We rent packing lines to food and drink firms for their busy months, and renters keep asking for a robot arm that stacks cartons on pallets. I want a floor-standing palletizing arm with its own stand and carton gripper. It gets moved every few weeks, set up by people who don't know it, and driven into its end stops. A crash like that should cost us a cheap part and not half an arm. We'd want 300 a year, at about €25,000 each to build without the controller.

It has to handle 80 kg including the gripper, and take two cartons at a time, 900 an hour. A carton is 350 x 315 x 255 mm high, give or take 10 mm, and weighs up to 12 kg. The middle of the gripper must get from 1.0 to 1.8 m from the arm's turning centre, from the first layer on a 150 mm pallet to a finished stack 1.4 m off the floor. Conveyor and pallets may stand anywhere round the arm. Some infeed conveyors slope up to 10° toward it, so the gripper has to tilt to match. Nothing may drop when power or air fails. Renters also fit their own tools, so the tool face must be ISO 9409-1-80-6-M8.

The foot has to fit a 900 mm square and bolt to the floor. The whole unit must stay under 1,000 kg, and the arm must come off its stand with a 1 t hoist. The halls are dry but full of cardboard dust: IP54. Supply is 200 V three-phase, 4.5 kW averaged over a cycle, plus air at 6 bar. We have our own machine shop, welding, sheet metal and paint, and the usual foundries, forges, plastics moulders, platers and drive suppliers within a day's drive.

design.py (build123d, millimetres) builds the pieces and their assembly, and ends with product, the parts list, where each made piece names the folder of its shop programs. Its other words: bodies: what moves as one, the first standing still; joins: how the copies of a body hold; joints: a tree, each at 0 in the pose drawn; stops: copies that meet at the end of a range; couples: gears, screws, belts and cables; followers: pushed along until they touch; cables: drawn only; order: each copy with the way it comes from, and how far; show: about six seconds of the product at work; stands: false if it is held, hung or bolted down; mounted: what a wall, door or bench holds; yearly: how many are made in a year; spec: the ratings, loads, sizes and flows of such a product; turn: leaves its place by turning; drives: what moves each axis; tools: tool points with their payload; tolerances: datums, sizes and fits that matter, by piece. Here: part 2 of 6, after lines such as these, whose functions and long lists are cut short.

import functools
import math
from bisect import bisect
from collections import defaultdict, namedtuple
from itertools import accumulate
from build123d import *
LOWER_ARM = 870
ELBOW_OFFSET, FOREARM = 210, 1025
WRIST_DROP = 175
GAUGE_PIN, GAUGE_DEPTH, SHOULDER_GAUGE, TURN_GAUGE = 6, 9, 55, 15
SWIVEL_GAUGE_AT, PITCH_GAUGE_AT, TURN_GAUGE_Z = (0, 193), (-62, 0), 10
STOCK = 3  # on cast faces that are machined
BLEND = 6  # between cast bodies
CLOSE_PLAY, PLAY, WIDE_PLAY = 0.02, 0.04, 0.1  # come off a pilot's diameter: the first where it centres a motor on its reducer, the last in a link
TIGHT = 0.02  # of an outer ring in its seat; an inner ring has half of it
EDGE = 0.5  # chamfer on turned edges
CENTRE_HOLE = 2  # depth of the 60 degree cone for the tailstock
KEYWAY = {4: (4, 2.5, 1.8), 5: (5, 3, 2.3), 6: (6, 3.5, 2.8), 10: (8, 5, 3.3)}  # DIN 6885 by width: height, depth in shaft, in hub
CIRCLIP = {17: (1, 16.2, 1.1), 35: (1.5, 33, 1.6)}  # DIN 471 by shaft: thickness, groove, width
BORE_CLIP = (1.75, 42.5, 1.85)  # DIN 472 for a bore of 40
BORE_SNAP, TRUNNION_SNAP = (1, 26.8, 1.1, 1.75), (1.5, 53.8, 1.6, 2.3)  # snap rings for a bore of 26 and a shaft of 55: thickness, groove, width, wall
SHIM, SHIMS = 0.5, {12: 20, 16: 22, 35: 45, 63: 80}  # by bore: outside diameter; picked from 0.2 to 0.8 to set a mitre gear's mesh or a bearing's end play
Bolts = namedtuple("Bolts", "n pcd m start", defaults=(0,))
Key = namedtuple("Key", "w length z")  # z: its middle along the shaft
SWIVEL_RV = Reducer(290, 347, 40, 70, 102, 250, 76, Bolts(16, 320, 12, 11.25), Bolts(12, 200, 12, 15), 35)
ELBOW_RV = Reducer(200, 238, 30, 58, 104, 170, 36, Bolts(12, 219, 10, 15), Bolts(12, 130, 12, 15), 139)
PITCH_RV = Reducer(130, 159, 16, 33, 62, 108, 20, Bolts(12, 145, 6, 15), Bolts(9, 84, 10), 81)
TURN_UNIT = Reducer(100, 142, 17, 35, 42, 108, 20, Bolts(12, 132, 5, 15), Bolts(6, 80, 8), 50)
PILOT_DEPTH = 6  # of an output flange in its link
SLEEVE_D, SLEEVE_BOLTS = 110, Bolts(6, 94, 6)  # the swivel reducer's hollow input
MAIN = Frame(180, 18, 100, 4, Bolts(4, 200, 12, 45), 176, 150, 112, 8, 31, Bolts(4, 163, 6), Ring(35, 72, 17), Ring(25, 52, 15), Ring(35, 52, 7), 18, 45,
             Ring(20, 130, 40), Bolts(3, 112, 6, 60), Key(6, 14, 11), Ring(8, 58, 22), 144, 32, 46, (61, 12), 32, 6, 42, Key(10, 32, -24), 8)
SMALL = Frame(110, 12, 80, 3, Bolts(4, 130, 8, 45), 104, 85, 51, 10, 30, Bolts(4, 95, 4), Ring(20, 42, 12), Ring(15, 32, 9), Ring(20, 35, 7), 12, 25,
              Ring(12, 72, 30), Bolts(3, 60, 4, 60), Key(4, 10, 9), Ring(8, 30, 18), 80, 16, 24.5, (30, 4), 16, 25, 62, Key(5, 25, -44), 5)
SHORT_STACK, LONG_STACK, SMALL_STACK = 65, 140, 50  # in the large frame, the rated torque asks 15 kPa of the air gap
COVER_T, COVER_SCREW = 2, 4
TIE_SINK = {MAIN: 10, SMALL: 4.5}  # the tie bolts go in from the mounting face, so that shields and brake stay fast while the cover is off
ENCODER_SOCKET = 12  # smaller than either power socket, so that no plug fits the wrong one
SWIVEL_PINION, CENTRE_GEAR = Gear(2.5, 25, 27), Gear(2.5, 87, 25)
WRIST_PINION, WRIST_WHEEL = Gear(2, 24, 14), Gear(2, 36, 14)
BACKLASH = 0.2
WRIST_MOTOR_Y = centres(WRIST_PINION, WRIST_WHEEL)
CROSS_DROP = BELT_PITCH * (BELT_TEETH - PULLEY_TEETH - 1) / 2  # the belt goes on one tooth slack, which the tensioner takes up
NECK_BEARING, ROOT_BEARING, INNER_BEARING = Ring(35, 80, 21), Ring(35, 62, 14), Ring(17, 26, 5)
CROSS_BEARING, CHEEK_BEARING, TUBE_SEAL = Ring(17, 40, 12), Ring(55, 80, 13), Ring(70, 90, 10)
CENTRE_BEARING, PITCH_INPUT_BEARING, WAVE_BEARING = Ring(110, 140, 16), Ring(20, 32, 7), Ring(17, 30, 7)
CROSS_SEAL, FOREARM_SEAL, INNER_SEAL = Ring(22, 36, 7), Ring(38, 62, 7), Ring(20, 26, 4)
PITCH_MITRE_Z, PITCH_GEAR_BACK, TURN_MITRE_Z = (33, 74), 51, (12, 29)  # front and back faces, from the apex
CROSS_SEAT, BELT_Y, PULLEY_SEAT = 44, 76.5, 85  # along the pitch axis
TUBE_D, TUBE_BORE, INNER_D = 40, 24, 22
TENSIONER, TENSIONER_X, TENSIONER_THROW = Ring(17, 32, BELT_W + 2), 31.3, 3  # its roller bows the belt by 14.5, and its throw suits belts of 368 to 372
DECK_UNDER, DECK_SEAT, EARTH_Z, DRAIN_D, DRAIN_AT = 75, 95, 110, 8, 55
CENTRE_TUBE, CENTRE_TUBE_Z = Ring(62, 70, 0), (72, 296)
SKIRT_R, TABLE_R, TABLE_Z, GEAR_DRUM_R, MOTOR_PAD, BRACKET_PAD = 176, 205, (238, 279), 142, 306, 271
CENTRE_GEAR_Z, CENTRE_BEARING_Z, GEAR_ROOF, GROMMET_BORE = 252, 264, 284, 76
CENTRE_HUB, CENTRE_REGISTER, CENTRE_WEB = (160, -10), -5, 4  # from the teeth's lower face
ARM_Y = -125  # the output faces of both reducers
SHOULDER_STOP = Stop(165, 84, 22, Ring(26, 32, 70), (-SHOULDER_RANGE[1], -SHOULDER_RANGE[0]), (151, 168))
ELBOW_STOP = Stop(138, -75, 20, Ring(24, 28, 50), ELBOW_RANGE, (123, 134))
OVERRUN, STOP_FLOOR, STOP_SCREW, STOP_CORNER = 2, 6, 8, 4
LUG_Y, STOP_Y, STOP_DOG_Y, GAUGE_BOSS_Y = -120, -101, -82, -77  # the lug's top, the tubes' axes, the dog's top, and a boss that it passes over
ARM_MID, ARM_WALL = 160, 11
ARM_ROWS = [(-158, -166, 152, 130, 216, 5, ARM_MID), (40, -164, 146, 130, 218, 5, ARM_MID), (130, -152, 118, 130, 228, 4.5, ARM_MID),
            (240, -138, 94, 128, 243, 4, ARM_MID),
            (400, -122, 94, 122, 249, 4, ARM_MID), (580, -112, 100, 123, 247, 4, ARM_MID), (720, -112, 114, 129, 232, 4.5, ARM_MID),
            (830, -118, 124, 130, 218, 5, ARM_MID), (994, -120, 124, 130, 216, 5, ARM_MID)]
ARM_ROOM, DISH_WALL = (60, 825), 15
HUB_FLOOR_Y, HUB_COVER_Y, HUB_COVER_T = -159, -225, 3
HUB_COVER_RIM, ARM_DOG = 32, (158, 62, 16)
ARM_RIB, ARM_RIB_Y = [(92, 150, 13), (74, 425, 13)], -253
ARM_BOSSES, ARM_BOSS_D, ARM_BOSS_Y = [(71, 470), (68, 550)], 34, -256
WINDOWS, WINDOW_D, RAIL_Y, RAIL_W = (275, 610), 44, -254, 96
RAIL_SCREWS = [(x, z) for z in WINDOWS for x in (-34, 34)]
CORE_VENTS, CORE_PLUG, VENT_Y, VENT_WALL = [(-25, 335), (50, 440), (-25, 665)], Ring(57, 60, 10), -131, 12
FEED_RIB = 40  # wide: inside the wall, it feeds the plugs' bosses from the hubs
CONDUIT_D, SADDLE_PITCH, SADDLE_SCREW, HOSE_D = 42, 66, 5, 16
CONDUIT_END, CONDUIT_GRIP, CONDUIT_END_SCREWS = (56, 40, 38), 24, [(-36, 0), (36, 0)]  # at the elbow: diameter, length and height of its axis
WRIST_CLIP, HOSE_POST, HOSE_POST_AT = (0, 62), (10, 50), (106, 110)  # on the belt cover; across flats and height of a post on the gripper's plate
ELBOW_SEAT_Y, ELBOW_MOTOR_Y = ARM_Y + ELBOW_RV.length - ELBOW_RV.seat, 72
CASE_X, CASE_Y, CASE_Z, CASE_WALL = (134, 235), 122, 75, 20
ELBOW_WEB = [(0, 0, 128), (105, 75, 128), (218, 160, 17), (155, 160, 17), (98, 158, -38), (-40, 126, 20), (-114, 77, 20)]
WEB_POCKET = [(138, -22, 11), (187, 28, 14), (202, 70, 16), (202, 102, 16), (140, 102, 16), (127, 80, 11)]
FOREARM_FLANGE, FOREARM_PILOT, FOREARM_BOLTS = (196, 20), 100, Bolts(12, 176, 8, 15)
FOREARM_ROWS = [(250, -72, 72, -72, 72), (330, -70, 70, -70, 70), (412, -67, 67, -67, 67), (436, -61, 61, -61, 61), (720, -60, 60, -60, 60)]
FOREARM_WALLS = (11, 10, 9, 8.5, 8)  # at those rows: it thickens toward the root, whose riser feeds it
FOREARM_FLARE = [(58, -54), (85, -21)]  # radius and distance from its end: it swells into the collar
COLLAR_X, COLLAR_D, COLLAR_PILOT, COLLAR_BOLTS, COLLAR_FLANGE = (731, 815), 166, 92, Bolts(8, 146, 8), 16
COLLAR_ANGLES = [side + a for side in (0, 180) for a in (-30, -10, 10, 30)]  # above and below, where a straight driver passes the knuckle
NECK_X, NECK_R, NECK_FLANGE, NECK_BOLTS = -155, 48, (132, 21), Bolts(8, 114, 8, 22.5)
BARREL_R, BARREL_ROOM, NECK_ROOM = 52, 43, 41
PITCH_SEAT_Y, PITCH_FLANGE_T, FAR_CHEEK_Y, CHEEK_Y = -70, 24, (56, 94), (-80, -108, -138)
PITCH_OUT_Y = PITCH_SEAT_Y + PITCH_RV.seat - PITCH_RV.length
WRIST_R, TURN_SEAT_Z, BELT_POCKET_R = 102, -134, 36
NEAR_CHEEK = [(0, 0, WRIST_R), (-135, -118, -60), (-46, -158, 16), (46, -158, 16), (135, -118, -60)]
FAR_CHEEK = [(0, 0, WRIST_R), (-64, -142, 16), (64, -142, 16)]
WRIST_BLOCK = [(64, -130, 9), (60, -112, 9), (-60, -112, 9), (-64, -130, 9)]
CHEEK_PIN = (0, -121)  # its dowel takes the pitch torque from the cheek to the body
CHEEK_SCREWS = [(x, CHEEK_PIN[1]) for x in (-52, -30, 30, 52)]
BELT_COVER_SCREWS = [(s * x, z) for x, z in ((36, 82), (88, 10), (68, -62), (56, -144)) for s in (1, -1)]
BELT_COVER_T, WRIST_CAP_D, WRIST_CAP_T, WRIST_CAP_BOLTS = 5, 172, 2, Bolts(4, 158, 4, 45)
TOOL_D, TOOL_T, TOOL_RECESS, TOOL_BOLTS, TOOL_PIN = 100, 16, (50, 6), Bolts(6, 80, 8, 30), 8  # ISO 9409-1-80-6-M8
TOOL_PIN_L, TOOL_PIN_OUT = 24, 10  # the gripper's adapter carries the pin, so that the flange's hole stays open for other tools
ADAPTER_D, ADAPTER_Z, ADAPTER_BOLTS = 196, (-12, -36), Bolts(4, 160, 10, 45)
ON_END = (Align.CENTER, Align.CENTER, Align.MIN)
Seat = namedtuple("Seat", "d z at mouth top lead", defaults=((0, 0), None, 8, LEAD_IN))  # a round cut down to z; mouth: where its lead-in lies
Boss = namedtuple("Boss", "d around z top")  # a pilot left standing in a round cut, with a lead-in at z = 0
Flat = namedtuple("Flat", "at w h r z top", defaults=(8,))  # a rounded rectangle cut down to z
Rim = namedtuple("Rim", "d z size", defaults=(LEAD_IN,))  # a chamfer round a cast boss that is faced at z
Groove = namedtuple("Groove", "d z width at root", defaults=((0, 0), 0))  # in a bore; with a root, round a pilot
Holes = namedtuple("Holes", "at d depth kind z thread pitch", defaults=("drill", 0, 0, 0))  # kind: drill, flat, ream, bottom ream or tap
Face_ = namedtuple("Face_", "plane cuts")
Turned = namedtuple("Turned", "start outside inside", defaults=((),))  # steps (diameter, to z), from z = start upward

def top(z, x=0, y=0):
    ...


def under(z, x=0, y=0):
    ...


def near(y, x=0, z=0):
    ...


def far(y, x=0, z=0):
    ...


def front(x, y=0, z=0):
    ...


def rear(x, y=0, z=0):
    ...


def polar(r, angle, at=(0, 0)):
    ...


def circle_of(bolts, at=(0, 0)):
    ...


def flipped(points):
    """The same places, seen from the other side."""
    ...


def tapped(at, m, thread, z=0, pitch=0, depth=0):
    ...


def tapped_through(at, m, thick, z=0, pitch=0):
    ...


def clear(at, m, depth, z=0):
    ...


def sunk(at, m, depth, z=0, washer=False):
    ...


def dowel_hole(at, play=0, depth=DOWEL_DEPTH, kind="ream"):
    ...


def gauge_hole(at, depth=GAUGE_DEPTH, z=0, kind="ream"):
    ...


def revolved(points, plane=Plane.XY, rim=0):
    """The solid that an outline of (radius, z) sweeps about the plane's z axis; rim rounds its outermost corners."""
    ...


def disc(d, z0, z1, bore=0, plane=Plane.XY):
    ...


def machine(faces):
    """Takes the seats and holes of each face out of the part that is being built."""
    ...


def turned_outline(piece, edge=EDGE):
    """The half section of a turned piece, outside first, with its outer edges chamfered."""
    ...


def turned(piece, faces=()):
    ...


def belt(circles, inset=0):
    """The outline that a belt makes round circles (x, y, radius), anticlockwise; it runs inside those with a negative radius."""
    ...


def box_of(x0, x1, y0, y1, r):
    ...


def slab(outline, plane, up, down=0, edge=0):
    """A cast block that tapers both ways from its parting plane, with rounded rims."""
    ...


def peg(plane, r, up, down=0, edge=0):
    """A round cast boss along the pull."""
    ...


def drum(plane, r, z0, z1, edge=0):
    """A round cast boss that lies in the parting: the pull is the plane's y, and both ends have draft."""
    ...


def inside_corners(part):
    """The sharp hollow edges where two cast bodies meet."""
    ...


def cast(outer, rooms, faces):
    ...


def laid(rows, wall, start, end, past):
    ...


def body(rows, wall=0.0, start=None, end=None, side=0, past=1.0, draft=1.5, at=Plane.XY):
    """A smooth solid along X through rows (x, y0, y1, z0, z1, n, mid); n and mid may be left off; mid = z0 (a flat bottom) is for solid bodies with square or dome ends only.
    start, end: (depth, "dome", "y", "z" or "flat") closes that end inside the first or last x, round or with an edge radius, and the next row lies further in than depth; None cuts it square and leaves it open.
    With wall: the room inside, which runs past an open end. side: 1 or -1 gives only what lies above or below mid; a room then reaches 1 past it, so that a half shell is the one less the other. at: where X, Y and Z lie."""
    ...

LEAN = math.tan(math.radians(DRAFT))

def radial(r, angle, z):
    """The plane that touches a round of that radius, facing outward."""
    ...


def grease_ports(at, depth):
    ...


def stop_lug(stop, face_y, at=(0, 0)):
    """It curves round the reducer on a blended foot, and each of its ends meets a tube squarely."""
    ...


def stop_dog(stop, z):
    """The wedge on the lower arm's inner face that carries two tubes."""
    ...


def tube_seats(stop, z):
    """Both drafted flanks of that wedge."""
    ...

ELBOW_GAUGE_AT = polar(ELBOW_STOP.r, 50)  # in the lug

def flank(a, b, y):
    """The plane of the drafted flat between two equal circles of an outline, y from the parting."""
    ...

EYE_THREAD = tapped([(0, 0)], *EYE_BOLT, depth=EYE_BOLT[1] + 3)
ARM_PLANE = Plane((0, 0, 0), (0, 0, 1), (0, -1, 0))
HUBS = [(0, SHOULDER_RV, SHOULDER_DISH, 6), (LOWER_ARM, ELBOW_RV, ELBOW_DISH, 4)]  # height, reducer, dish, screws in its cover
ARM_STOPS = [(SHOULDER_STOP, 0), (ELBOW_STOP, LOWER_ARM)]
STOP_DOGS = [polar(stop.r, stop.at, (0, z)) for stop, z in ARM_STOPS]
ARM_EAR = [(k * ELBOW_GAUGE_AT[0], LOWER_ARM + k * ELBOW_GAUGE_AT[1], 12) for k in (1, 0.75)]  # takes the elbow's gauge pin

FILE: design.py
DOG_OUT, DOG_IN = 24, 16  # of dog and ear, from the parting
ARM_GAUGES, ARM_GAUGE_L = [ARM_DOG[:2], ARM_EAR[0][:2]], 50
hub_cover_bolts = lambda dish, n: Bolts(n, dish + HUB_COVER_RIM / 2, 5, 180 / n)


@functools.cache
def lower_arm_outer():
    with BuildPart() as arm:
        add(body(ARM_ROWS, start=(-ARM_ROWS[0][0], "z"), end=(ARM_ROWS[-1][0] - LOWER_ARM, "z"), at=ARM_PLANE))
        for z, _, dish, _ in HUBS:
            add(peg(near(-ARM_MID - 2, 0, z), (dish + HUB_COVER_RIM) / 2 + 2, -HUB_COVER_Y - ARM_MID - 2 + STOCK))
        for z in WINDOWS:
            add(peg(near(-ARM_MID - 40, 0, z), RAIL_W / 2, -RAIL_Y - ARM_MID - 40 + STOCK))
        add(peg(near(-ARM_MID, *ARM_DOG[:2]), ARM_DOG[2], DOG_OUT, DOG_IN, edge=4))
        add([stop_dog(*each) for each in ARM_STOPS])
        fillet(inside_corners(arm.part), BLEND)
        add([slab(ARM_EAR, near(-ARM_MID), DOG_OUT, DOG_IN, edge=4), slab(ARM_RIB, near(-ARM_MID - 40), -ARM_RIB_Y - ARM_MID - 40, edge=8),
             *(peg(near(-ARM_MID - 40, *at), ARM_BOSS_D / 2, -ARM_BOSS_Y - ARM_MID - 40, edge=3) for at in ARM_BOSSES)])
        for z, reducer, _, _ in HUBS:
            add(peg(far(2 - ARM_MID, 0, z), reducer.out / 2 + 14, ARM_MID + ARM_Y + PILOT_DEPTH + 1))
    return arm.part


@functools.cache
def lower_arm_rooms():
    """The hollow between the hubs with its core windows and vents, the dishes for the screws, the seats as cast, and a way for the gauge pin"""
    rows = [r for r in laid(ARM_ROWS, 0, None, None, 0) if ARM_ROOM[0] < r[0] < ARM_ROOM[1]]
    with BuildPart() as room:
        add(body(rows, ARM_WALL, at=ARM_PLANE))
        add([disc(dish + 2 * DISH_WALL, 0, 200, plane=near(ARM_Y + 20, 0, z)) for z, _, dish, _ in HUBS], mode=Mode.SUBTRACT)
        add([disc(100, 0, 2 * ARM_WALL, plane=near(ARM_Y, *at)) for at in STOP_DOGS], mode=Mode.SUBTRACT)
        add([disc(CORE_PLUG.od + 16, -VENT_WALL, VENT_WALL, plane=near(VENT_Y, *at)) for at in CORE_VENTS], mode=Mode.SUBTRACT)
        for ends in ((STOP_DOGS[0], CORE_VENTS[0]), CORE_VENTS[:2], (STOP_DOGS[1], CORE_VENTS[2])):
            extrude(near(VENT_Y) * belt([(*at, FEED_RIB / 2) for at in ends]), VENT_WALL, both=True, mode=Mode.SUBTRACT)
        add([peg(far(VENT_Y - VENT_WALL - 2, *at), CORE_PLUG.od / 2 - STOCK, 60) for at in CORE_VENTS])
        for z in WINDOWS:
            add(peg(far(RAIL_Y - 35, 0, z), WINDOW_D / 2, 80))
    dishes = [peg(far(HUB_COVER_Y - 12, 0, z), dish / 2, HUB_FLOOR_Y - STOCK - HUB_COVER_Y + 12, edge=3) for z, _, dish, _ in HUBS]
    seats = [peg(near(ARM_Y + PILOT_DEPTH + STOCK + 1, 0, z), reducer.out / 2 - STOCK, PILOT_DEPTH + 1, edge=2) for z, reducer, _, _ in HUBS]
    return room.part, *dishes, *seats, peg(far(HUB_COVER_Y, *ARM_DOG[:2]), GAUGE_PIN + 0.5, -HUB_COVER_Y - ARM_MID - DOG_OUT + 0.5)


LOWER_ARM_FACES = [
    *(Face_(far(ARM_Y, 0, z), [Seat(rv.out + 32, PILOT_DEPTH, top=14), Seat(rv.out, 0, mouth=PILOT_DEPTH), Rim(rv.out + 26, PILOT_DEPTH)])
      for z, rv, _, _ in HUBS),
    Face_(far(STOP_DOG_Y), [Seat(84, 0, at) for at in flipped(STOP_DOGS)]),
    Face_(far(VENT_Y), [seat for at in flipped(CORE_VENTS) for seat in (Seat(CORE_PLUG.od + 6, 0, at, top=12), Seat(CORE_PLUG.od, -VENT_WALL - 1, at, 0))]),
    *(Face_(near(HUB_COVER_Y, 0, z), [Seat(dish + HUB_COVER_RIM + 6, 0, top=4)]) for z, _, dish, _ in HUBS),
    *(Face_(near(HUB_FLOOR_Y, 0, z), [Seat(dish - 12, 0)]) for z, _, dish, _ in HUBS),
    Face_(near(RAIL_Y), [Seat(RAIL_W + 2, 0, (0, z)) for z in WINDOWS])]
# Holes that hold the casting on the mill, and then drain it
ARM_FIXTURE = Face_(far(ARM_Y + 4), [Holes([(x, -z) for z in WINDOWS for x in (-10, 10)], 6.6, ARM_WALL + 12)])
LOWER_ARM_HOLES = [
    *(Face_(near(HUB_FLOOR_Y, 0, z), [clear(circle_of(rv.carrier), rv.carrier.m, ARM_Y - HUB_FLOOR_Y), grease_ports([(0, 0)], ARM_Y - HUB_FLOOR_Y + 1)])
      for z, rv, _, _ in HUBS),
    *(Face_(near(HUB_COVER_Y, 0, z), [tapped(circle_of(hub_cover_bolts(dish, n)), 5, 11)]) for z, _, dish, n in HUBS),
    Face_(near(RAIL_Y), [tapped(RAIL_SCREWS, 6, 12)]),
    Face_(near(ARM_BOSS_Y), [tapped(ARM_BOSSES, 8, 12)]),
    *(Face_(seat, [tapped([(0, 0)], STOP_SCREW, 16)]) for each in ARM_STOPS for seat in tube_seats(*each)),
    Face_(near(-ARM_MID - DOG_OUT), [gauge_hole(at, ARM_GAUGE_L) for at in ARM_GAUGES])]


@functools.cache
def make_lower_arm():
    return cast(lower_arm_outer(), lower_arm_rooms(), [ARM_FIXTURE, *LOWER_ARM_FACES, *LOWER_ARM_HOLES])


def elbow_heel(y, down):
    """The plane of the drafted flat behind the reducer, y from the parting and so far below its upper end."""
    (x, z, r), hub = ELBOW_WEB[-1], ELBOW_WEB[0][2]
    angle = math.degrees(math.atan2(z, x) + math.acos((hub - r) / math.hypot(x, z)))
    at, out = polar(r - abs(y) * LEAN, angle, polar(down, angle + 90, (x, z))), polar(1, angle)
    return Plane((at[0], y, at[1]), (out[1], 0, -out[0]), (out[0], math.copysign(LEAN, y), out[1]))


ELBOW_EYE = elbow_heel(-20, 13)  # with the elbow folded, one eye here lifts the whole arm
ELBOW_EARTH = elbow_heel(42, 10)
ELBOW_REAR = flank(ELBOW_WEB[5], ELBOW_WEB[6], 25)
CASE_TOP = box_of(CASE_X[0] - 5, CASE_X[1] - 4, ELBOW_OFFSET - CASE_Z, ELBOW_OFFSET + CASE_Z, 14)
HOSE_EYE = flank(CASE_TOP[1], CASE_TOP[2], 40)


@functools.cache
def elbow_outer():
    with BuildPart() as elbow:
        add(slab(ELBOW_WEB, near(0), STOCK - ELBOW_SEAT_Y, ELBOW_MOTOR_Y + STOCK, edge=8))
        add(slab(CASE_TOP, near(0), CASE_Y, CASE_Y, edge=6))
        fillet(inside_corners(elbow.part), BLEND)
        add(stop_lug(ELBOW_STOP, ELBOW_SEAT_Y))
        add(drum(Plane((0, 0, ELBOW_OFFSET), (0, 0, -1), (1, 0, 0)), FOREARM_FLANGE[0] / 2 + 1, CASE_X[1] - 34, CASE_X[1] + 4.5, edge=3))
    return elbow.part


@functools.cache
def elbow_rooms():
    """Reducer chamber, the wrist gears' chamber, and the pocket in the web"""
    r, m, y0, y1 = ELBOW_RV.pilot / 2, MAIN.pilot / 2 - STOCK, ELBOW_SEAT_Y, ELBOW_MOTOR_Y
    chamber = revolved([(0, y0 - 30), (r - STOCK, y0 - 30), (r - STOCK, y0 + 14), (r + 2, y0 + 18), (r + 2, y0 + 38), (r + 7, y0 + 44), (r + 7, y1 - 37),
                        (r + 4, y1 - 34), (r - 16, y1 - 34), (m + 24, y1 - 20), (m, y1 - 20), (m, y1 + 30), (0, y1 + 30)], far(0))
    with BuildPart() as gears:
        with BuildSketch(front(CASE_X[0] + CASE_WALL, 0, ELBOW_OFFSET)):
            RectangleRounded(2 * CASE_Y - 30, 2 * CASE_Z - 36, 24)
        extrude(amount=CASE_X[1] - CASE_X[0] - 2 * CASE_WALL - 6)
        fillet(gears.edges().filter_by(Plane.YZ), 5)
        add(disc(FOREARM_PILOT - 2 * STOCK, -30, 40, plane=front(CASE_X[1], 0, ELBOW_OFFSET)))
        add(disc(INNER_D + 6, -4, 1, plane=front(CASE_X[0] + CASE_WALL, 0, ELBOW_OFFSET)))  # room for the inner shaft's end
        for s in (1, -1):
            add(disc(SMALL.pilot - 2 * STOCK, -30, 30, plane=front(CASE_X[0], s * WRIST_MOTOR_Y, ELBOW_OFFSET)))
    return chamber, gears.part, slab(WEB_POCKET, near(y1 + 20), y1 + 54, edge=5)


ELBOW_OUTLET = [(0, -98)]  # for the grease that goes in at the arm's hub
CASE_SIDE, CASE_GREASE = near(-CASE_Y, sum(CASE_X) / 2 - 3, ELBOW_OFFSET), [(0, -24), (0, 24)]
WRIST_MOTORS = [(s * WRIST_MOTOR_Y, 0) for s in (1, -1)]
# Holes through the web, and four that the forearm's flange covers, hold the casting on the mill
ELBOW_FIXTURE, ROOT_FIXTURE = [(118, -55), (150, 10), (196, 98), (144, 98)], [(x, y) for x in (-64, 64) for y in (-26, 26)]
WEB_HALF = (ELBOW_MOTOR_Y - ELBOW_SEAT_Y) / 2 + STOCK
ELBOW_FIXTURE_HOLES = [Face_(near(ELBOW_SEAT_Y - STOCK), [Holes(ELBOW_FIXTURE[:1], 6.6, WEB_HALF + 1), Holes(ELBOW_FIXTURE[1:], 6.6, 22)]),
                       Face_(far(ELBOW_MOTOR_Y + STOCK), [Holes(flipped(ELBOW_FIXTURE[:1]), 6.6, WEB_HALF + 1)])]
ELBOW_FACES = [
    Face_(near(ELBOW_SEAT_Y), [Seat(ELBOW_RV.flange + 3, 0, top=ELBOW_SEAT_Y - LUG_Y), Seat(ELBOW_RV.pilot, -19, mouth=0),
                               tapped(circle_of(ELBOW_RV.case), ELBOW_RV.case.m, 25), gauge_hole(ELBOW_GAUGE_AT, z=ELBOW_SEAT_Y - LUG_Y)]),
    Face_(far(ELBOW_MOTOR_Y), [Flat((0, 0), MAIN.square + 8, MAIN.square + 50, 12, 0), Seat(MAIN.pilot, -22, mouth=0),
                               tapped(circle_of(MAIN.bolts), MAIN.bolts.m, 20)]),
    Face_(front(CASE_X[1], 0, ELBOW_OFFSET),
          [Seat(FOREARM_FLANGE[0] + 6, 0), Rim(FOREARM_FLANGE[0] + 2, 0), Seat(FOREARM_PILOT, -CASE_WALL - 7, mouth=0),
           tapped(circle_of(FOREARM_BOLTS), FOREARM_BOLTS.m, 17), Holes(ROOT_FIXTURE, 6.6, CASE_WALL + 7), dowel_hole((FOREARM_BOLTS.pcd / 2, 0))]),
    Face_(rear(CASE_X[0], 0, ELBOW_OFFSET),
          [Flat((0, -12), 2 * CASE_Y + 24, SMALL.square + 30, 12, 0), *(Seat(SMALL.pilot, -CASE_WALL - 1, at, 0) for at in WRIST_MOTORS),
                                              tapped([p for at in WRIST_MOTORS for p in circle_of(SMALL.bolts, at)], SMALL.bolts.m, 15, depth=17)])]
ELBOW_HOLES = [
    Face_(ELBOW_REAR, [tapped(CONDUIT_END_SCREWS, 6, 16)]),
    Face_(ELBOW_EARTH, [tapped([(0, 0)], 6, 11)]),
    Face_(HOSE_EYE, [tapped([(0, 0)], 6, 11, depth=12.5)]),
    Face_(far(ELBOW_MOTOR_Y), [grease_ports(ELBOW_OUTLET, 38)]),
    Face_(ELBOW_EYE, [EYE_THREAD]),
    Face_(CASE_SIDE, [grease_ports(CASE_GREASE, 20)])]


@functools.cache
def make_elbow_housing():
    return cast(elbow_outer(), elbow_rooms(), [*ELBOW_FIXTURE_HOLES, *ELBOW_FACES, *ELBOW_HOLES])


# The forearm lies along z from its root face; the pull is y.
ALONG_Z = Plane((0, 0, -CASE_X[1]), (0, 0, 1), (0, 1, 0))
FOREARM_L = COLLAR_X[0] - CASE_X[1]
FOREARM_NOSE = 6


@functools.cache
def forearm_outer():
    with BuildPart() as forearm:
        add(body(FOREARM_ROWS, at=ALONG_Z))
        add(drum(top(0), FOREARM_FLANGE[0] / 2 + STOCK, -4, FOREARM_FLANGE[1] + 4))
        add(drum(top(0), FOREARM_PILOT / 2 + STOCK, -CASE_WALL - 4, 4))
        add(drum(top(FOREARM_L), COLLAR_D / 2 + STOCK, -COLLAR_FLANGE - 4, FOREARM_NOSE + 4))
        add(revolved([(0, FOREARM_FLARE[0][1]), *FOREARM_FLARE, (FOREARM_FLARE[1][0], 0), (0, 0)], top(FOREARM_L)))
    return forearm.part


@functools.cache
def forearm_rooms():
    rows = [(FOREARM_ROWS[0][0] + 10, *FOREARM_ROWS[0][1:]), *FOREARM_ROWS[1:-1], (FOREARM_ROWS[-1][0] - 12, *FOREARM_ROWS[-1][1:])]
    rows = [(x, *(side - math.copysign(wall, side) for side in sides)) for (x, *sides), wall in zip(rows, FOREARM_WALLS)]
    with BuildPart() as room:
        add(body(rows, start=(10, "flat"), end=(8, "flat"), at=ALONG_Z))
        add(revolved([(0, -70), (ROOT_BEARING.od / 2 - STOCK, -70), (ROOT_BEARING.od / 2 - STOCK, 5), (38, 11), (38, FOREARM_L + 50), (0, FOREARM_L + 50)]))
    return (room.part,)


FOREARM_BACK = 156  # to this diameter the back of the root flange is faced
COLLAR_SCREWS = [polar(COLLAR_BOLTS.pcd / 2, a) for a in COLLAR_ANGLES]
# A dowel on the far side of each flange keeps the pitch axis parallel to the elbow's
FOREARM_HOLES = [Face_(under(0), [clear(circle_of(FOREARM_BOLTS), FOREARM_BOLTS.m, FOREARM_FLANGE[1]), dowel_hole((0, -FOREARM_BOLTS.pcd / 2), CLOSE_PLAY, FOREARM_FLANGE[1] + 2)]),
                 Face_(top(FOREARM_L), [tapped(COLLAR_SCREWS, COLLAR_BOLTS.m, COLLAR_FLANGE + 2.5), dowel_hole((0, COLLAR_BOLTS.pcd / 2), CLOSE_PLAY, kind="bottom ream")])]
FOREARM_TURNED = Turned(-CASE_WALL,
    [(FOREARM_PILOT - PLAY, 0), (FOREARM_FLANGE[0], FOREARM_FLANGE[1]), (FOREARM_BACK, FOREARM_FLANGE[1] + 6), (COLLAR_D, FOREARM_L),
     (COLLAR_PILOT - PLAY, FOREARM_L + FOREARM_NOSE)],
    [(ROOT_BEARING.od, FOREARM_L + FOREARM_NOSE)])


@functools.cache
def make_forearm():
    with BuildPart() as forearm:
        add(cast(forearm_outer(), forearm_rooms(), FOREARM_HOLES))
        add(revolved(turned_outline(FOREARM_TURNED)), mode=Mode.INTERSECT)
    return forearm.part


ACROSS = Plane((0, 0, 0), (-1, 0, 0), (0, 1, 0))  # z along the pitch axis, y up
TRUNNION_END = CROSS_SEAT + 2 * CROSS_BEARING.b + 5
TRUNNION_SNAP_Y = FAR_CHEEK_Y[0] + CHEEK_BEARING.b  # a snap ring keeps the cheek's bearing on the trunnion


@functools.cache
def knuckle_outer():
    with BuildPart() as knuckle:
        add(drum(ACROSS, BARREL_R, PITCH_SEAT_Y + 4, FAR_CHEEK_Y[0] - 2, edge=5))
        add(disc(2 * NECK_R, NECK_X + 10, -5, plane=front(0)))
        add(drum(front(NECK_X), NECK_FLANGE[0] / 2, -4, NECK_FLANGE[1], edge=3))
        fillet(inside_corners(knuckle.part), BLEND)
        add(drum(ACROSS, PITCH_RV.flange / 2 + 2, PITCH_SEAT_Y - 4, PITCH_SEAT_Y + PITCH_FLANGE_T, edge=3))
        add(drum(ACROSS, CHEEK_BEARING.d / 2 + 4, FAR_CHEEK_Y[0] - 6, TRUNNION_END + STOCK))
        add(drum(ACROSS.shift_origin((PITCH_GAUGE_AT[0], 0, 0)), 8, NECK_R - 6, FAR_CHEEK_Y[0] - 3))
    return knuckle.part


@functools.cache
def knuckle_rooms():
    r, end, boss, seal = PITCH_RV.pilot / 2 - STOCK, CROSS_SEAT - 4, CROSS_SEAL.od / 2 + 5, CROSS_SEAT - CROSS_SEAL.b - 1
    with BuildPart() as room:
        add(revolved([(0, PITCH_SEAT_Y - 35), (r, PITCH_SEAT_Y - 35), (r, PITCH_SEAT_Y + 14), (BARREL_ROOM, PITCH_SEAT_Y + 14), (BARREL_ROOM, end - 4),
                      (BARREL_ROOM - 4, end), (boss + 4, end), (boss, seal), (15, seal), (15, TRUNNION_END + 30), (0, TRUNNION_END + 30)], ACROSS))
        add(revolved([(0, NECK_X - 40), (NECK_BEARING.od / 2 - STOCK, NECK_X - 40), (NECK_BEARING.od / 2 - STOCK, -PITCH_MITRE_Z[1] - 2),
                      (38, 2 - PITCH_MITRE_Z[1]), (38, -52), (NECK_ROOM, -44), (NECK_ROOM, -29), (30, -18), (0, -18)], front(0)))
    return (room.part,)


KNUCKLE_FIXTURE = circle_of(PITCH_RV.case)[1::3]  # drilled through, to hold the casting on the mill
KNUCKLE_FACES = [
    Face_(rear(NECK_X), [Seat(NECK_FLANGE[0] + 4, 0), Seat(NECK_BEARING.od, NECK_X + PITCH_MITRE_Z[1], mouth=0), Seat(76, NECK_X + PITCH_MITRE_Z[1] - 4),
                         tapped_through(circle_of(NECK_BOLTS), NECK_BOLTS.m, NECK_FLANGE[1]), dowel_hole((NECK_BOLTS.pcd / 2, 0))]),
    Face_(near(PITCH_SEAT_Y), [Seat(PITCH_RV.flange + 8, 0), Seat(PITCH_RV.pilot, -PITCH_RV.seat - 1, mouth=0),
                               tapped([at for at in circle_of(PITCH_RV.case) if at not in KNUCKLE_FIXTURE], PITCH_RV.case.m, 13),
                               tapped(KNUCKLE_FIXTURE, PITCH_RV.case.m, 13, depth=PITCH_FLANGE_T + 1)]),
    Face_(far(TRUNNION_END), [Seat(CHEEK_BEARING.d + 12, 0), Boss(CHEEK_BEARING.d, CHEEK_BEARING.d + 12, FAR_CHEEK_Y[0] - TRUNNION_END, 1),
                              Seat(CROSS_BEARING.od, CROSS_SEAT - TRUNNION_END, mouth=0),
                              Seat(CROSS_SEAL.od, CROSS_SEAT - TRUNNION_END - CROSS_SEAL.b - 2, mouth=CROSS_SEAT - TRUNNION_END, lead=EDGE),
                              Groove(CHEEK_BEARING.d + 12, TRUNNION_SNAP_Y - TRUNNION_END, TRUNNION_SNAP[2], root=TRUNNION_SNAP[1]),
                              Groove(BORE_CLIP[1], -5, BORE_CLIP[2]), gauge_hole(PITCH_GAUGE_AT, z=FAR_CHEEK_Y[0] - 3 - TRUNNION_END)])]
KNUCKLE_PLUG = top(BARREL_R - 2)
KNUCKLE_HOLES = [Face_(KNUCKLE_PLUG, [sunk([(0, 0)], 10, 2, 2), grease_ports([(0, 0)], 14)])]


@functools.cache
def make_knuckle():
    return cast(knuckle_outer(), knuckle_rooms(), KNUCKLE_FACES + KNUCKLE_HOLES)


@functools.cache
def wrist_body_outer():
    with BuildPart() as wrist:
        add(slab(FAR_CHEEK, near(FAR_CHEEK_Y[0]), 0, FAR_CHEEK_Y[1] - FAR_CHEEK_Y[0] + STOCK))
        add(slab(WRIST_BLOCK, near(FAR_CHEEK_Y[0]), FAR_CHEEK_Y[0] - CHEEK_Y[0] + STOCK))
        add(peg(near(FAR_CHEEK_Y[0], 0, -CROSS_DROP), 28, FAR_CHEEK_Y[0] + 30, edge=6))
        fillet(inside_corners(wrist.part), BLEND)
    return wrist.part


@functools.cache
def wrist_body_rooms():
    """The belt's pocket in the far cheek, and the bearing's bore, as cast"""
    y = FAR_CHEEK_Y[1] + STOCK + 1
    pocket = slab([(0, 0, BELT_POCKET_R - 2), (0, -CROSS_DROP, BELT_POCKET_R - 2)], near(y), y - TRUNNION_END - STOCK)
    return pocket, peg(near(y), CHEEK_BEARING.od / 2 - 8, y - FAR_CHEEK_Y[0] + 1)


TENSIONER_AT = (TENSIONER_X, CROSS_DROP / 2 - TENSIONER_THROW)
WRIST_FIXTURE = BELT_COVER_SCREWS[:6]  # drilled through, to hold the casting on the mill
WRIST_BODY_FACES = [
    Face_(far(FAR_CHEEK_Y[1]), [Flat((0, 28), 2 * WRIST_R + 8, 2 * WRIST_R + 66, 25, 0),
                                Flat((0, CROSS_DROP / 2), 2 * BELT_POCKET_R, CROSS_DROP + 2 * BELT_POCKET_R, BELT_POCKET_R, TRUNNION_END - FAR_CHEEK_Y[1]),
                                Seat(CHEEK_BEARING.od + 12, TRUNNION_END - FAR_CHEEK_Y[1]),
                                Seat(CHEEK_BEARING.od, FAR_CHEEK_Y[0] - FAR_CHEEK_Y[1] - 1, mouth=TRUNNION_END - FAR_CHEEK_Y[1]),
                                Holes([(0, CROSS_DROP)], CROSS_SEAL.od - 0.5, TRUNNION_END + 20, "flat", TRUNNION_END - FAR_CHEEK_Y[1]),
                                Seat(CROSS_BEARING.od, CROSS_SEAT - FAR_CHEEK_Y[1], (0, CROSS_DROP), TRUNNION_END - FAR_CHEEK_Y[1]),
                                Seat(CROSS_SEAL.od, -20 - FAR_CHEEK_Y[1], (0, CROSS_DROP), CROSS_SEAT - FAR_CHEEK_Y[1], lead=EDGE),
                                Groove(BORE_CLIP[1], TRUNNION_END - 5 - FAR_CHEEK_Y[1], BORE_CLIP[2], (0, CROSS_DROP)),
                                tapped(flipped(WRIST_FIXTURE), 5, 12, depth=FAR_CHEEK_Y[1] - FAR_CHEEK_Y[0] + 1),
                                tapped(flipped(BELT_COVER_SCREWS[len(WRIST_FIXTURE):]), 5, 12), gauge_hole(PITCH_GAUGE_AT, FAR_CHEEK_Y[1] - FAR_CHEEK_Y[0] + 2),
                                Seat(TENSIONER.od + 10, TRUNNION_END - FAR_CHEEK_Y[1], TENSIONER_AT), tapped(flipped([WRIST_CLIP]), 6, 14),
                                tapped([TENSIONER_AT], 6, 12, TRUNNION_END - FAR_CHEEK_Y[1], depth=14)]),
    Face_(near(CHEEK_Y[0]), [Flat(CHEEK_PIN, 160, 50, 12, 0), tapped(CHEEK_SCREWS, 8, 18, depth=20), dowel_hole(CHEEK_PIN)]),
    Face_(under(TURN_SEAT_Z), [Flat((0, 11), 170, 166, 12, 0, 30), Seat(TURN_UNIT.pilot, -TURN_UNIT.seat - 1, mouth=0), Seat(38, TURN_SEAT_Z + CROSS_DROP),
                               tapped(circle_of(TURN_UNIT.case), TURN_UNIT.case.m, 13.5)])]
WRIST_PORTS = [front(24.5, 0, -CROSS_DROP), rear(-24.5, 0, -CROSS_DROP)]  # grease in, grease out

WRIST_BODY_HOLES = [Face_(port, [sunk([(0, 0)], 10, 3, 3), tapped([(0, 0)], 10, 9, pitch=1, depth=11)]) for port in WRIST_PORTS]


@functools.cache
def make_wrist_body():
    return cast(wrist_body_outer(), wrist_body_rooms(), WRIST_BODY_FACES + WRIST_BODY_HOLES)


@functools.cache
def wrist_cheek_outer():
    y = CHEEK_Y[0] + STOCK
    with BuildPart() as cheek:
        add(slab(NEAR_CHEEK, near(y), y - CHEEK_Y[1], edge=8))
        add(peg(near(y), WRIST_R - 3, y - CHEEK_Y[2] + STOCK, edge=9))
        fillet(inside_corners(cheek.part), BLEND)
    return cheek.part


@functools.cache
def wrist_cheek_rooms():
    y = CHEEK_Y[0] + STOCK + 1
    return (peg(near(y), PITCH_RV.flange / 2 + 7, y - PITCH_OUT_Y - 4, edge=5),)


CARRIER_SINK, CHEEK_SINK = 12.5, 10.5
CHEEK_FIXTURE = Face_(near(CHEEK_Y[2] - STOCK), [Holes(circle_of(Bolts(4, 136, 6)), 6.6, 30)])  # under the cap; they hold it on the mill
WRIST_CHEEK_FACES = [
    Face_(far(CHEEK_Y[0]), [Flat((0, 36), 2 * WRIST_R + 8, 2 * WRIST_R + 82, 25, 0),
                            Seat(PITCH_RV.out, PITCH_OUT_Y - CHEEK_Y[0], mouth=PITCH_OUT_Y + 4 - CHEEK_Y[0]),
                             clear(flipped(CHEEK_SCREWS), 8, CHEEK_Y[0] - CHEEK_Y[1] + 1),
                             dowel_hole(flipped([CHEEK_PIN])[0], CLOSE_PLAY), gauge_hole((0, WRIST_DROP - TURN_GAUGE_Z), CHEEK_Y[0] - CHEEK_Y[1] + 2)]),
    Face_(near(CHEEK_Y[2]), [Seat(WRIST_CAP_D + 1, -WRIST_CAP_T + 1), sunk(circle_of(PITCH_RV.carrier), PITCH_RV.carrier.m, CARRIER_SINK, -1, washer=True),
                             clear(circle_of(PITCH_RV.carrier), PITCH_RV.carrier.m, PITCH_OUT_Y - CHEEK_Y[2]),
                             tapped_through([(0, 0)], 10, PITCH_OUT_Y - CHEEK_Y[2], pitch=1), sunk([(0, 0)], 10, 6, -1),
                             tapped(circle_of(WRIST_CAP_BOLTS), WRIST_CAP_BOLTS.m, 9, -1),
                             sunk(CHEEK_SCREWS, 8, CHEEK_SINK, CHEEK_Y[2] - CHEEK_Y[1], washer=True)])]


@functools.cache
def make_wrist_cheek():
    return cast(wrist_cheek_outer(), wrist_cheek_rooms(), [CHEEK_FIXTURE, *WRIST_CHEEK_FACES])


# ================================================================ servo motors
def stations(f, stack):
    """Along a motor: the front bearing, the housing's end, the brake, the encoder, the cover's top."""
    bearing, housing_end = 11 - f.pilot_h, f.start + stack + f.turns + 4
    brake = housing_end + f.shield
    return bearing, housing_end, brake, brake + f.brake.b, brake + f.brake.b + f.encoder.b + 6


def keyseat(key, d):
    """The face that takes a key in a shaft of that diameter, on its +x side."""
    return Face_(Plane((d / 2, 0, key.z), (0, 0, 1), (1, 0, 0)), [Flat((0, 0), key.length, key.w, key.w / 2, -KEYWAY[key.w][1], 1)])


def end_thread(z, m, way):
    return Face_((top if way > 0 else under)(z), [tapped([(0, 0)], m, 2.5 * m)])


def front_shield_shape(f):
    z = stations(f, 0)[0]
    end = max(z + f.front.b, f.flange + 3)
    outside = [(f.pilot - CLOSE_PLAY, 0), (1.45 * f.square, f.flange), (f.stator - 4 - PLAY, f.flange + 3),
               *([(f.front.od + 14, end)] if end > f.flange + 3 else [])]
    return Turned(-f.pilot_h, outside, [(f.seal.od, f.seal.b - f.pilot_h), (f.seal.od - 8, z - 2), (f.front.od - 6, z), (f.front.od - TIGHT, end)])


def front_shield_faces(f):
    return [Face_(under(0), [sunk(circle_of(f.ties), f.ties.m, TIE_SINK[f])]),
            Face_(under(0), [clear(circle_of(f.ties), f.ties.m, f.flange), clear(circle_of(f.bolts), f.bolts.m, f.flange)])]


def front_shield(f):
    with BuildPart() as shield:
        add(turned(front_shield_shape(f), front_shield_faces(f)))
        with BuildSketch():
            RectangleRounded(f.square, f.square, f.square / 10)
        extrude(amount=50, both=True, mode=Mode.INTERSECT)
    return shield.part


def housing_section(f, bore):
    """The extruded section: cooling grooves between four holes for the tie screws."""
    with BuildSketch() as section_:
        Circle(f.housing / 2)
        Circle(bore / 2, mode=Mode.SUBTRACT)
        with Locations(*circle_of(f.ties)):
            Circle((f.ties.m + 1) / 2, mode=Mode.SUBTRACT)
        with Locations(*(polar(f.housing / 2, quarter + a) for quarter in range(0, 360, 90) for a in range(15, 80, 12))):
            Circle(f.housing / 36, mode=Mode.SUBTRACT)
    return section_.sketch


def housing_shape(f, stack):
    end = stations(f, stack)[1]
    return Turned(f.flange, [(f.housing + 6, end)], [(f.stator - 4, f.start), (f.stator, end)])


def housing(f, stack):
    with BuildPart() as tube:
        extrude(housing_section(f, f.stator - 8), stations(f, stack)[1] + 1, dir=(0, 0, 1))
        add(turned(housing_shape(f, stack)), mode=Mode.INTERSECT)
    return tube.part


def rear_shield_shape(f):
    """z = 0 at the housing's end; the seat is 1 deeper than the bearing, for the wave washer."""
    return Turned(-3, [(f.stator - PLAY, 0), (f.housing, f.shield)], [(f.rear.od, f.rear.b - 2), (f.rear.od - 7, f.shield)])


def lead_way(f):
    """Where the winding's sleeved lead runs down from the power socket, and its diameter."""
    return (f.lead[0], 0), f.lead[1]


def cover_screws(f):
    return circle_of(f.ties._replace(start=45))


def rear_shield_faces(f):
    at, d = lead_way(f)
    return [Face_(top(f.shield), [Holes([at], d + 1, f.shield + 4), tapped_through(circle_of(f.ties), f.ties.m, f.shield),
                                  tapped_through(cover_screws(f), COVER_SCREW, f.shield),
                                  tapped_through(circle_of(f.brake_bolts), f.brake_bolts.m, f.shield + 3)])]


def cover_line(f, inset=0):
    """The cover's outside, from its top to the rim of its flange; z = 0 on the rear shield."""
    h, r = f.brake.b + f.encoder.b + 6 - inset, f.cover / 2 - inset
    with BuildLine() as line:
        Polyline((0, h), (r, h), (r, COVER_T - inset), (f.housing / 2, COVER_T - inset))
        fillet(line.vertices().filter_by(lambda v: abs(v.X - r) < 0.01 and v.Y > 5), 5 - inset)
        fillet(line.vertices().filter_by(lambda v: abs(v.X - r) < 0.01 and v.Y < 5), 3 + inset)
    return line.line


def cover_faces(f):
    return [Face_(top(COVER_T), [clear(cover_screws(f), COVER_SCREW, COVER_T)]),
            Face_(top(f.brake.b + f.encoder.b + 6), [Holes([(s * f.socket_r, 0)], d + 0.5, COVER_T + 1) for s, d in ((1, f.socket), (-1, ENCODER_SOCKET))])]


def motor_cover(f):
    h, lines = f.brake.b + f.encoder.b + 6, [cover_line(f), cover_line(f, COVER_T)]
    with BuildPart() as cover:
        with BuildSketch(Plane.XZ):
            with BuildLine():
                add(lines)
                Line((0, h), (0, h - COVER_T))
                Line((f.housing / 2, 0), (f.housing / 2, COVER_T))
            make_face()
        revolve(axis=Axis.Z)
        machine(cover_faces(f))
    return cover.part


def motor_shaft_shape(f, stack):
    bearing, end, brake, encoder, _ = stations(f, stack)
    return Turned(-f.reach, [(f.end, -f.shoulder), (f.front.d, bearing + f.front.b), (f.front.d + 5, f.start - 4), (f.hub + 5, f.start),
                             (f.hub - PLAY, f.start + stack + 2), (f.rear.d + 4, end - 3),
                             (f.rear.d, brake), (f.brake.d, encoder - 2), (f.encoder.d, encoder + f.encoder.b - 5)])


def brake_key(f, stack):
    return f.brake_key._replace(z=stations(f, stack)[2] + f.brake_key.z)


def motor_shaft_faces(f, stack):
    return [keyseat(f.key, f.end), keyseat(brake_key(f, stack), f.brake.d), end_thread(-f.reach, f.end_screw, -1)]


def motor_shaft(f, stack):
    shape = motor_shaft_shape(f, stack)
    with BuildPart() as shaft:
        add(turned(shape, motor_shaft_faces(f, stack)))
        with Locations(under(shape.outside[-1][1])):
            Cone(CENTRE_HOLE * math.tan(math.radians(30)), 0, CENTRE_HOLE, align=ON_END, mode=Mode.SUBTRACT)
    return shaft.part


@functools.cache
def make_main_front_shield():
    return front_shield(MAIN)


@functools.cache
def make_small_front_shield():
    return front_shield(SMALL)


@functools.cache
def make_short_motor_housing():
    return housing(MAIN, SHORT_STACK)


@functools.cache
def make_long_motor_housing():
    return housing(MAIN, LONG_STACK)


@functools.cache
def make_small_motor_housing():
    return housing(SMALL, SMALL_STACK)


@functools.cache
def make_main_rear_shield():
    return turned(rear_shield_shape(MAIN), rear_shield_faces(MAIN))


@functools.cache
def make_small_rear_shield():
    return turned(rear_shield_shape(SMALL), rear_shield_faces(SMALL))


@functools.cache
def make_main_motor_cover():
    return motor_cover(MAIN)


@functools.cache
def make_small_motor_cover():
    return motor_cover(SMALL)


@functools.cache
def make_short_motor_shaft():
    return motor_shaft(MAIN, SHORT_STACK)


@functools.cache
def make_long_motor_shaft():
    return motor_shaft(MAIN, LONG_STACK)


@functools.cache
def make_small_motor_shaft():
    return motor_shaft(SMALL, SMALL_STACK)


# ================================================================ gears and shafts
def half_tooth(r, module, teeth):
    """Half the angle, in degrees, that an involute tooth of 20 degrees fills at radius r."""
    pitch, involute = module * teeth / 2, lambda a: math.tan(a) - a
    base = pitch * math.cos(math.radians(20))
    return math.degrees((math.pi * module - BACKLASH) / 4 / pitch + involute(math.radians(20)) - involute(math.acos(base / max(r, base))))


def tip_d(gear):
    return gear.module * (gear.teeth + 2)


def toothed(gear):
    """A spur gear's outline, with a tooth on +x."""
    m, n = gear.module, gear.teeth
    root, tip = m * (n - 2.5) / 2, tip_d(gear) / 2
    foot = max(root, m * n / 2 * math.cos(math.radians(20)))
    edges = []
    for k in range(n):
        at = lambda r, s, k=k: polar(r, k * 360 / n + s * half_tooth(r, m, n))
        for s in (-1, 1):
            edges.append(Edge.make_spline([at(foot + (tip - foot) * t * t, s) for t in (0, 0.25, 0.5, 0.75, 1)]))
            if foot > root:
                edges.append(Edge.make_line(at(root, s), at(foot, s)))
        edges.append(Edge.make_three_point_arc(at(tip, -1), at(tip, 0), at(tip, 1)))
        edges.append(Edge.make_three_point_arc(at(root, 1), at(root, 0, k + 0.5), at(root, -1, k + 1)))
    return Face(Wire(edges))


def keyway(bore, w, z0, z1):
    """The slot in a hub, on its +x side."""
    return Solid.make_box(bore / 2 + KEYWAY[w][2], w, z1 - z0, Plane((0, -w / 2, z0)))


Wheel = namedtuple("Wheel", "gear shape key faces", defaults=((),))


def spur(wheel):
    end = wheel.shape.outside[-1][1]
    oversize = wheel.shape._replace(outside=[(d + 4 * (d == tip_d(wheel.gear)), z) for d, z in wheel.shape.outside])
    with BuildPart() as gear:
        extrude(top(wheel.shape.start - 1) * toothed(wheel.gear), end - wheel.shape.start + 2, dir=(0, 0, 1))
        add(turned(oversize, wheel.faces), mode=Mode.INTERSECT)
        if wheel.key:
            add(keyway(min(d for d, _ in wheel.shape.inside), wheel.key, wheel.shape.start - 1, end + 1), mode=Mode.SUBTRACT)
    return gear.part


PINION_L = SMALL.reach + 1 - SMALL.shoulder
# Both forearm shafts and their wheels are drawn along z, back from the wrist's centre.
TURN_WHEEL_BACK = FOREARM - CASE_X[0] - SMALL.shoulder
PITCH_WHEEL_BACK = TURN_WHEEL_BACK - PINION_L + WRIST_WHEEL.width
TUBE_END, ROOT_SEAT = PITCH_WHEEL_BACK + 5, FOREARM - CASE_X[1] + CASE_WALL - ROOT_BEARING.b
SWIVEL_PINION_END, CENTRE_SEAT = CENTRE_GEAR_Z - MOTOR_PAD - 1, CENTRE_BEARING_Z - CENTRE_GEAR_Z
WHEELS = {
    "swivel pinion": Wheel(SWIVEL_PINION,
        Turned(SWIVEL_PINION_END, [(tip_d(SWIVEL_PINION), SWIVEL_PINION_END + SWIVEL_PINION.width), (50, -MAIN.shoulder)],
               [(42, -MAIN.reach - 1), (MAIN.end + 0.02, -MAIN.shoulder)]), MAIN.key.w),
    "centre gear": Wheel(CENTRE_GEAR,
        Turned(CENTRE_HUB[1], [(CENTRE_HUB[0], 0), (tip_d(CENTRE_GEAR), CENTRE_GEAR.width), (CENTRE_HUB[0], CENTRE_SEAT + CENTRE_BEARING.b)],
               [(SLEEVE_D, CENTRE_REGISTER), (SWIVEL_RV.bore, CENTRE_WEB), (CENTRE_BEARING.od - 7, CENTRE_SEAT), (CENTRE_BEARING.od - TIGHT, CENTRE_SEAT + CENTRE_BEARING.b)]),
        0, [Face_(top(CENTRE_WEB), [clear(circle_of(SLEEVE_BOLTS), SLEEVE_BOLTS.m, CENTRE_WEB - CENTRE_REGISTER)])]),
    "wrist pinion": Wheel(WRIST_PINION, Turned(0, [(tip_d(WRIST_PINION), WRIST_PINION.width), (30, PINION_L)], [(SMALL.end + 0.02, PINION_L)]), SMALL.key.w),
    "pitch wheel": Wheel(WRIST_WHEEL,
        Turned(ROOT_SEAT + ROOT_BEARING.b,
            [(44, ROOT_SEAT + ROOT_BEARING.b + 3), (52, PITCH_WHEEL_BACK - WRIST_WHEEL.width), (tip_d(WRIST_WHEEL), PITCH_WHEEL_BACK)],
            [(ROOT_BEARING.d + 0.02, PITCH_WHEEL_BACK)]), 6),
    "turn wheel": Wheel(WRIST_WHEEL,
        Turned(TUBE_END, [(19.5, TUBE_END + 1.5), (30, TURN_WHEEL_BACK - WRIST_WHEEL.width), (tip_d(WRIST_WHEEL), TURN_WHEEL_BACK)],
               [(INNER_BEARING.d + 0.02, TURN_WHEEL_BACK)]), 5)}


@functools.cache
def make_swivel_pinion():
    return spur(WHEELS["swivel pinion"])


@functools.cache
def make_centre_gear():
    return spur(WHEELS["centre gear"])


@functools.cache
def make_wrist_pinion():
    return spur(WHEELS["wrist pinion"])


@functools.cache
def make_pitch_wheel():
    return spur(WHEELS["pitch wheel"])


@functools.cache
def make_turn_wheel():
    return spur(WHEELS["turn wheel"])


def clip_groove(d, z, way):
    """Steps for a circlip's groove whose flank next to the held piece lies at z; the clip lies on the side of it that way gives."""
    _, root, width = CIRCLIP[d]
    return [(d, z - width * (way < 0)), (root, z + width * (way > 0))]


MITRE_BORE, MITRE_KEY = 12, Key(4, 10, 21)
NECK_SEAT, SEAL_TRACK = PITCH_MITRE_Z[1] + NECK_BEARING.b, 14
INNER_SEAL_Z = TUBE_END - INNER_BEARING.b - INNER_SEAL.b - 1.5
TUBE_NOSE = 2.5  # in front of the inner shaft's bearing
PINION_CLIP_Z = PITCH_MITRE_Z[0] - SHIM  # a second shim, between pinion and circlip, fills what the one that sets the mesh leaves
# The inner shaft is located at the wrist alone, between a shoulder and a snap ring: at the elbow its bearing's outer ring floats in the tube.
TUBE_SHAFT = Turned(TURN_MITRE_Z[1] - TUBE_NOSE,
    [*clip_groove(35, PINION_CLIP_Z, -1), (35, NECK_SEAT), (FOREARM_SEAL.d, NECK_SEAT + SEAL_TRACK), (TUBE_D, ROOT_SEAT - SEAL_TRACK),
     (FOREARM_SEAL.d, ROOT_SEAT), *clip_groove(35, PITCH_WHEEL_BACK, 1), (35, TUBE_END)],
    [(INNER_BEARING.od - TIGHT / 2, TURN_MITRE_Z[1] - BORE_SNAP[2]), (BORE_SNAP[1], TURN_MITRE_Z[1]),
     (INNER_BEARING.od - TIGHT / 2, TURN_MITRE_Z[1] + INNER_BEARING.b), (TUBE_BORE, INNER_SEAL_Z), (INNER_BEARING.od + CLOSE_PLAY, TUBE_END)])
TUBE_KEYS = [Key(6, 25, 54), Key(6, 20, PITCH_WHEEL_BACK - 16)]
TUBE_SHAFT_FACES = [keyseat(key, 35) for key in TUBE_KEYS]
INNER_SHAFT = Turned(TURN_MITRE_Z[0] + 0.5,
                     [(MITRE_BORE, TURN_MITRE_Z[1] + 0.3), (17, TURN_MITRE_Z[1] + INNER_BEARING.b), (19.5, TURN_MITRE_Z[1] + INNER_BEARING.b + 3),
                     (INNER_D, INNER_SEAL_Z - 3), (INNER_SEAL.d, TUBE_END - INNER_BEARING.b), *clip_groove(17, TURN_WHEEL_BACK, 1),
                     (17, TURN_WHEEL_BACK + 3)])
INNER_KEY = Key(5, 12, TURN_WHEEL_BACK - 8.5)
INNER_SHAFT_FACES = [keyseat(MITRE_KEY, MITRE_BORE), keyseat(INNER_KEY, 17), end_thread(INNER_SHAFT.start, 5, -1)]
CROSS_SHAFT = Turned(TURN_MITRE_Z[0] + 0.5, [(MITRE_BORE, TURN_MITRE_Z[1]), (CROSS_SEAL.d, CROSS_SEAT), (CROSS_BEARING.d, PULLEY_SEAT - 0.5)])
CROSS_KEY = Key(5, 12, BELT_Y)
CROSS_SHAFT_FACES = [keyseat(MITRE_KEY, MITRE_BORE), keyseat(CROSS_KEY, CROSS_BEARING.d), end_thread(CROSS_SHAFT.start, 5, -1),
                     end_thread(CROSS_SHAFT.outside[-1][1], 5, 1)]
PRESS = 0.09
CENTRE_TUBE_SHAPE = Turned(CENTRE_TUBE_Z[0], [(CENTRE_TUBE.od + PRESS, DECK_SEAT), (CENTRE_TUBE.od - PLAY, CENTRE_TUBE_Z[1])],
                           [(CENTRE_TUBE.d, CENTRE_TUBE_Z[1])])


@functools.cache
def make_tube_shaft():
    return turned(TUBE_SHAFT, TUBE_SHAFT_FACES)


@functools.cache
def make_inner_shaft():
    return turned(INNER_SHAFT, INNER_SHAFT_FACES)


@functools.cache
def make_cross_shaft():
    return turned(CROSS_SHAFT, CROSS_SHAFT_FACES)


@functools.cache
def make_centre_tube():
    return turned(CENTRE_TUBE_SHAPE)


def stop_tube_shape(stop):
    bore, od, length = stop.tube
    return Turned(0, [(od, length)], [(0, STOP_FLOOR), (bore, length)])


STOP_TUBE_HOLE = [Face_(under(0), [clear([(0, 0)], STOP_SCREW, STOP_FLOOR)])]


@functools.cache
def make_shoulder_stop_tube():
    return turned(stop_tube_shape(SHOULDER_STOP), STOP_TUBE_HOLE)


@functools.cache
def make_elbow_stop_tube():
    return turned(stop_tube_shape(ELBOW_STOP), STOP_TUBE_HOLE)


# ================================================================ collar, tool flange, adapter
COLLAR_L, COLLAR_GRIP = FOREARM + NECK_X - COLLAR_X[0], 60
COLLAR_END = COLLAR_L - NECK_X - PITCH_MITRE_Z[1] - NECK_BEARING.b - SHIM  # its spigot holds the neck bearing, through a shim that leaves 0.1 of play at most
COLLAR = Turned(0, [(COLLAR_D, COLLAR_X[1] - COLLAR_X[0]), (NECK_FLANGE[0], COLLAR_L), (NECK_BEARING.od - PLAY, COLLAR_END)],
                [(COLLAR_PILOT, FOREARM_NOSE + 1), (88, COLLAR_L - 14), (FOREARM_SEAL.od - 6, COLLAR_END - FOREARM_SEAL.b - 2),
                 (FOREARM_SEAL.od, COLLAR_END - 2), (70, COLLAR_END)])
COLLAR_EYE = Plane((-COLLAR_D / 2, 0, 50), (0, 0, 1), (-1, 0, 0))
COLLAR_FACES = [Face_(under(0), [sunk(circle_of(NECK_BOLTS), NECK_BOLTS.m, COLLAR_L - COLLAR_GRIP), dowel_hole((0, -COLLAR_BOLTS.pcd / 2))]),
                Face_(under(0), [clear(COLLAR_SCREWS, COLLAR_BOLTS.m, COLLAR_X[1] - COLLAR_X[0]), clear(circle_of(NECK_BOLTS), NECK_BOLTS.m, COLLAR_GRIP, COLLAR_GRIP - COLLAR_L)]),
                Face_(top(COLLAR_L), [dowel_hole((0, NECK_BOLTS.pcd / 2), CLOSE_PLAY, kind="bottom ream")]),
                Face_(COLLAR_EYE, [tapped([(0, 0)], 6, 11)])]
TOOL_SPIGOT = (40, 4)
TOOL_FLANGE = Turned(0, [(TOOL_D - PLAY, TOOL_T), (TOOL_SPIGOT[0] - PLAY, TOOL_T + TOOL_SPIGOT[1])],
                     [(TOOL_RECESS[0], TOOL_RECESS[1]), (0, TOOL_T + TOOL_SPIGOT[1])])
PIN_AT, *TOOL_FIXING = circle_of(TURN_UNIT.carrier)
TOOL_FLANGE_FACES = [Face_(under(0),
    [tapped_through(circle_of(TOOL_BOLTS), TOOL_BOLTS.m, TOOL_T), sunk(TOOL_FIXING, 8, 8.5), clear(TOOL_FIXING, 8, TOOL_T),
     Holes([PIN_AT], TOOL_PIN, TOOL_T + 2, "ream")]),
    Face_(radial(TOOL_D / 2, -90 - TURN_GAUGE, TURN_GAUGE_Z), [gauge_hole((0, 0), GAUGE_PIN, kind="bottom ream")])]
ADAPTER = Turned(ADAPTER_Z[1], [(ADAPTER_D, ADAPTER_Z[0]), (TOOL_D, 0), (TOOL_RECESS[0] - WIDE_PLAY, TOOL_RECESS[1] - 1)], [(36, TOOL_RECESS[1] - 1)])
ADAPTER_FACES = [Face_(under(ADAPTER_Z[1]), [sunk(circle_of(TOOL_BOLTS), 8, 14), clear(circle_of(TOOL_BOLTS), 8, -ADAPTER_Z[1]),
                                             tapped_through(circle_of(ADAPTER_BOLTS), ADAPTER_BOLTS.m, ADAPTER_Z[0] - ADAPTER_Z[1])]),
                 Face_(top(0), [Holes([PIN_AT], TOOL_PIN, TOOL_PIN_L - TOOL_PIN_OUT + 2, "ream")])]


@functools.cache
def make_collar():
    return turned(COLLAR, COLLAR_FACES)


@functools.cache
def make_tool_flange():
    return turned(TOOL_FLANGE, TOOL_FLANGE_FACES)


@functools.cache
def make_gripper_adapter():
    return turned(ADAPTER, ADAPTER_FACES)


# ================================================================ flat and bent sheet: outline, thickness, cut holes (d, places), windows, tapped holes (size, places)
Plate = namedtuple("Plate", "outline t holes windows taps rims", defaults=((), (), (), ()))  # rims: chamfers of outline and windows, below and above


def oblong(w, h, r, at=(0, 0)):
    return box_of(at[0] - w / 2, at[0] + w / 2, at[1] - h / 2, at[1] + h / 2, r)


def plate_face(plate):
    """What the laser cuts; an outline that is one number is a disc of that diameter."""
    outline, windows = belt(plate.outline) if isinstance(plate.outline, list) else None, [belt(w) for w in plate.windows]
    with BuildSketch() as flat:
        add(outline) if outline else Circle(plate.outline / 2)
        for d, spots in plate.holes:
            with Locations(*spots):
                Circle(d / 2, mode=Mode.SUBTRACT)
        if windows:
            add(windows, mode=Mode.SUBTRACT)
    return flat.face()


def plate_taps(plate):
    return [Face_(top(plate.t), [tapped_through(spots, m, plate.t, pitch=fine[0] if fine else 0) for m, spots, *fine in plate.taps])]


def flat_plate(plate, faces=()):
    with BuildPart() as part:
        extrude(plate_face(plate), plate.t, dir=(0, 0, 1))
        for side, size in zip((0, -1), plate.rims):
            chamfer([e for wire in part.faces().sort_by(Axis.Z)[side].wires() if len(wire.edges()) > 1 for e in wire.edges()], size)
        machine([*plate_taps(plate), *faces])
    return part.part


saddle_screws = lambda at: [(at[0] + s * SADDLE_PITCH / 2, at[1]) for s in (-1, 1)]
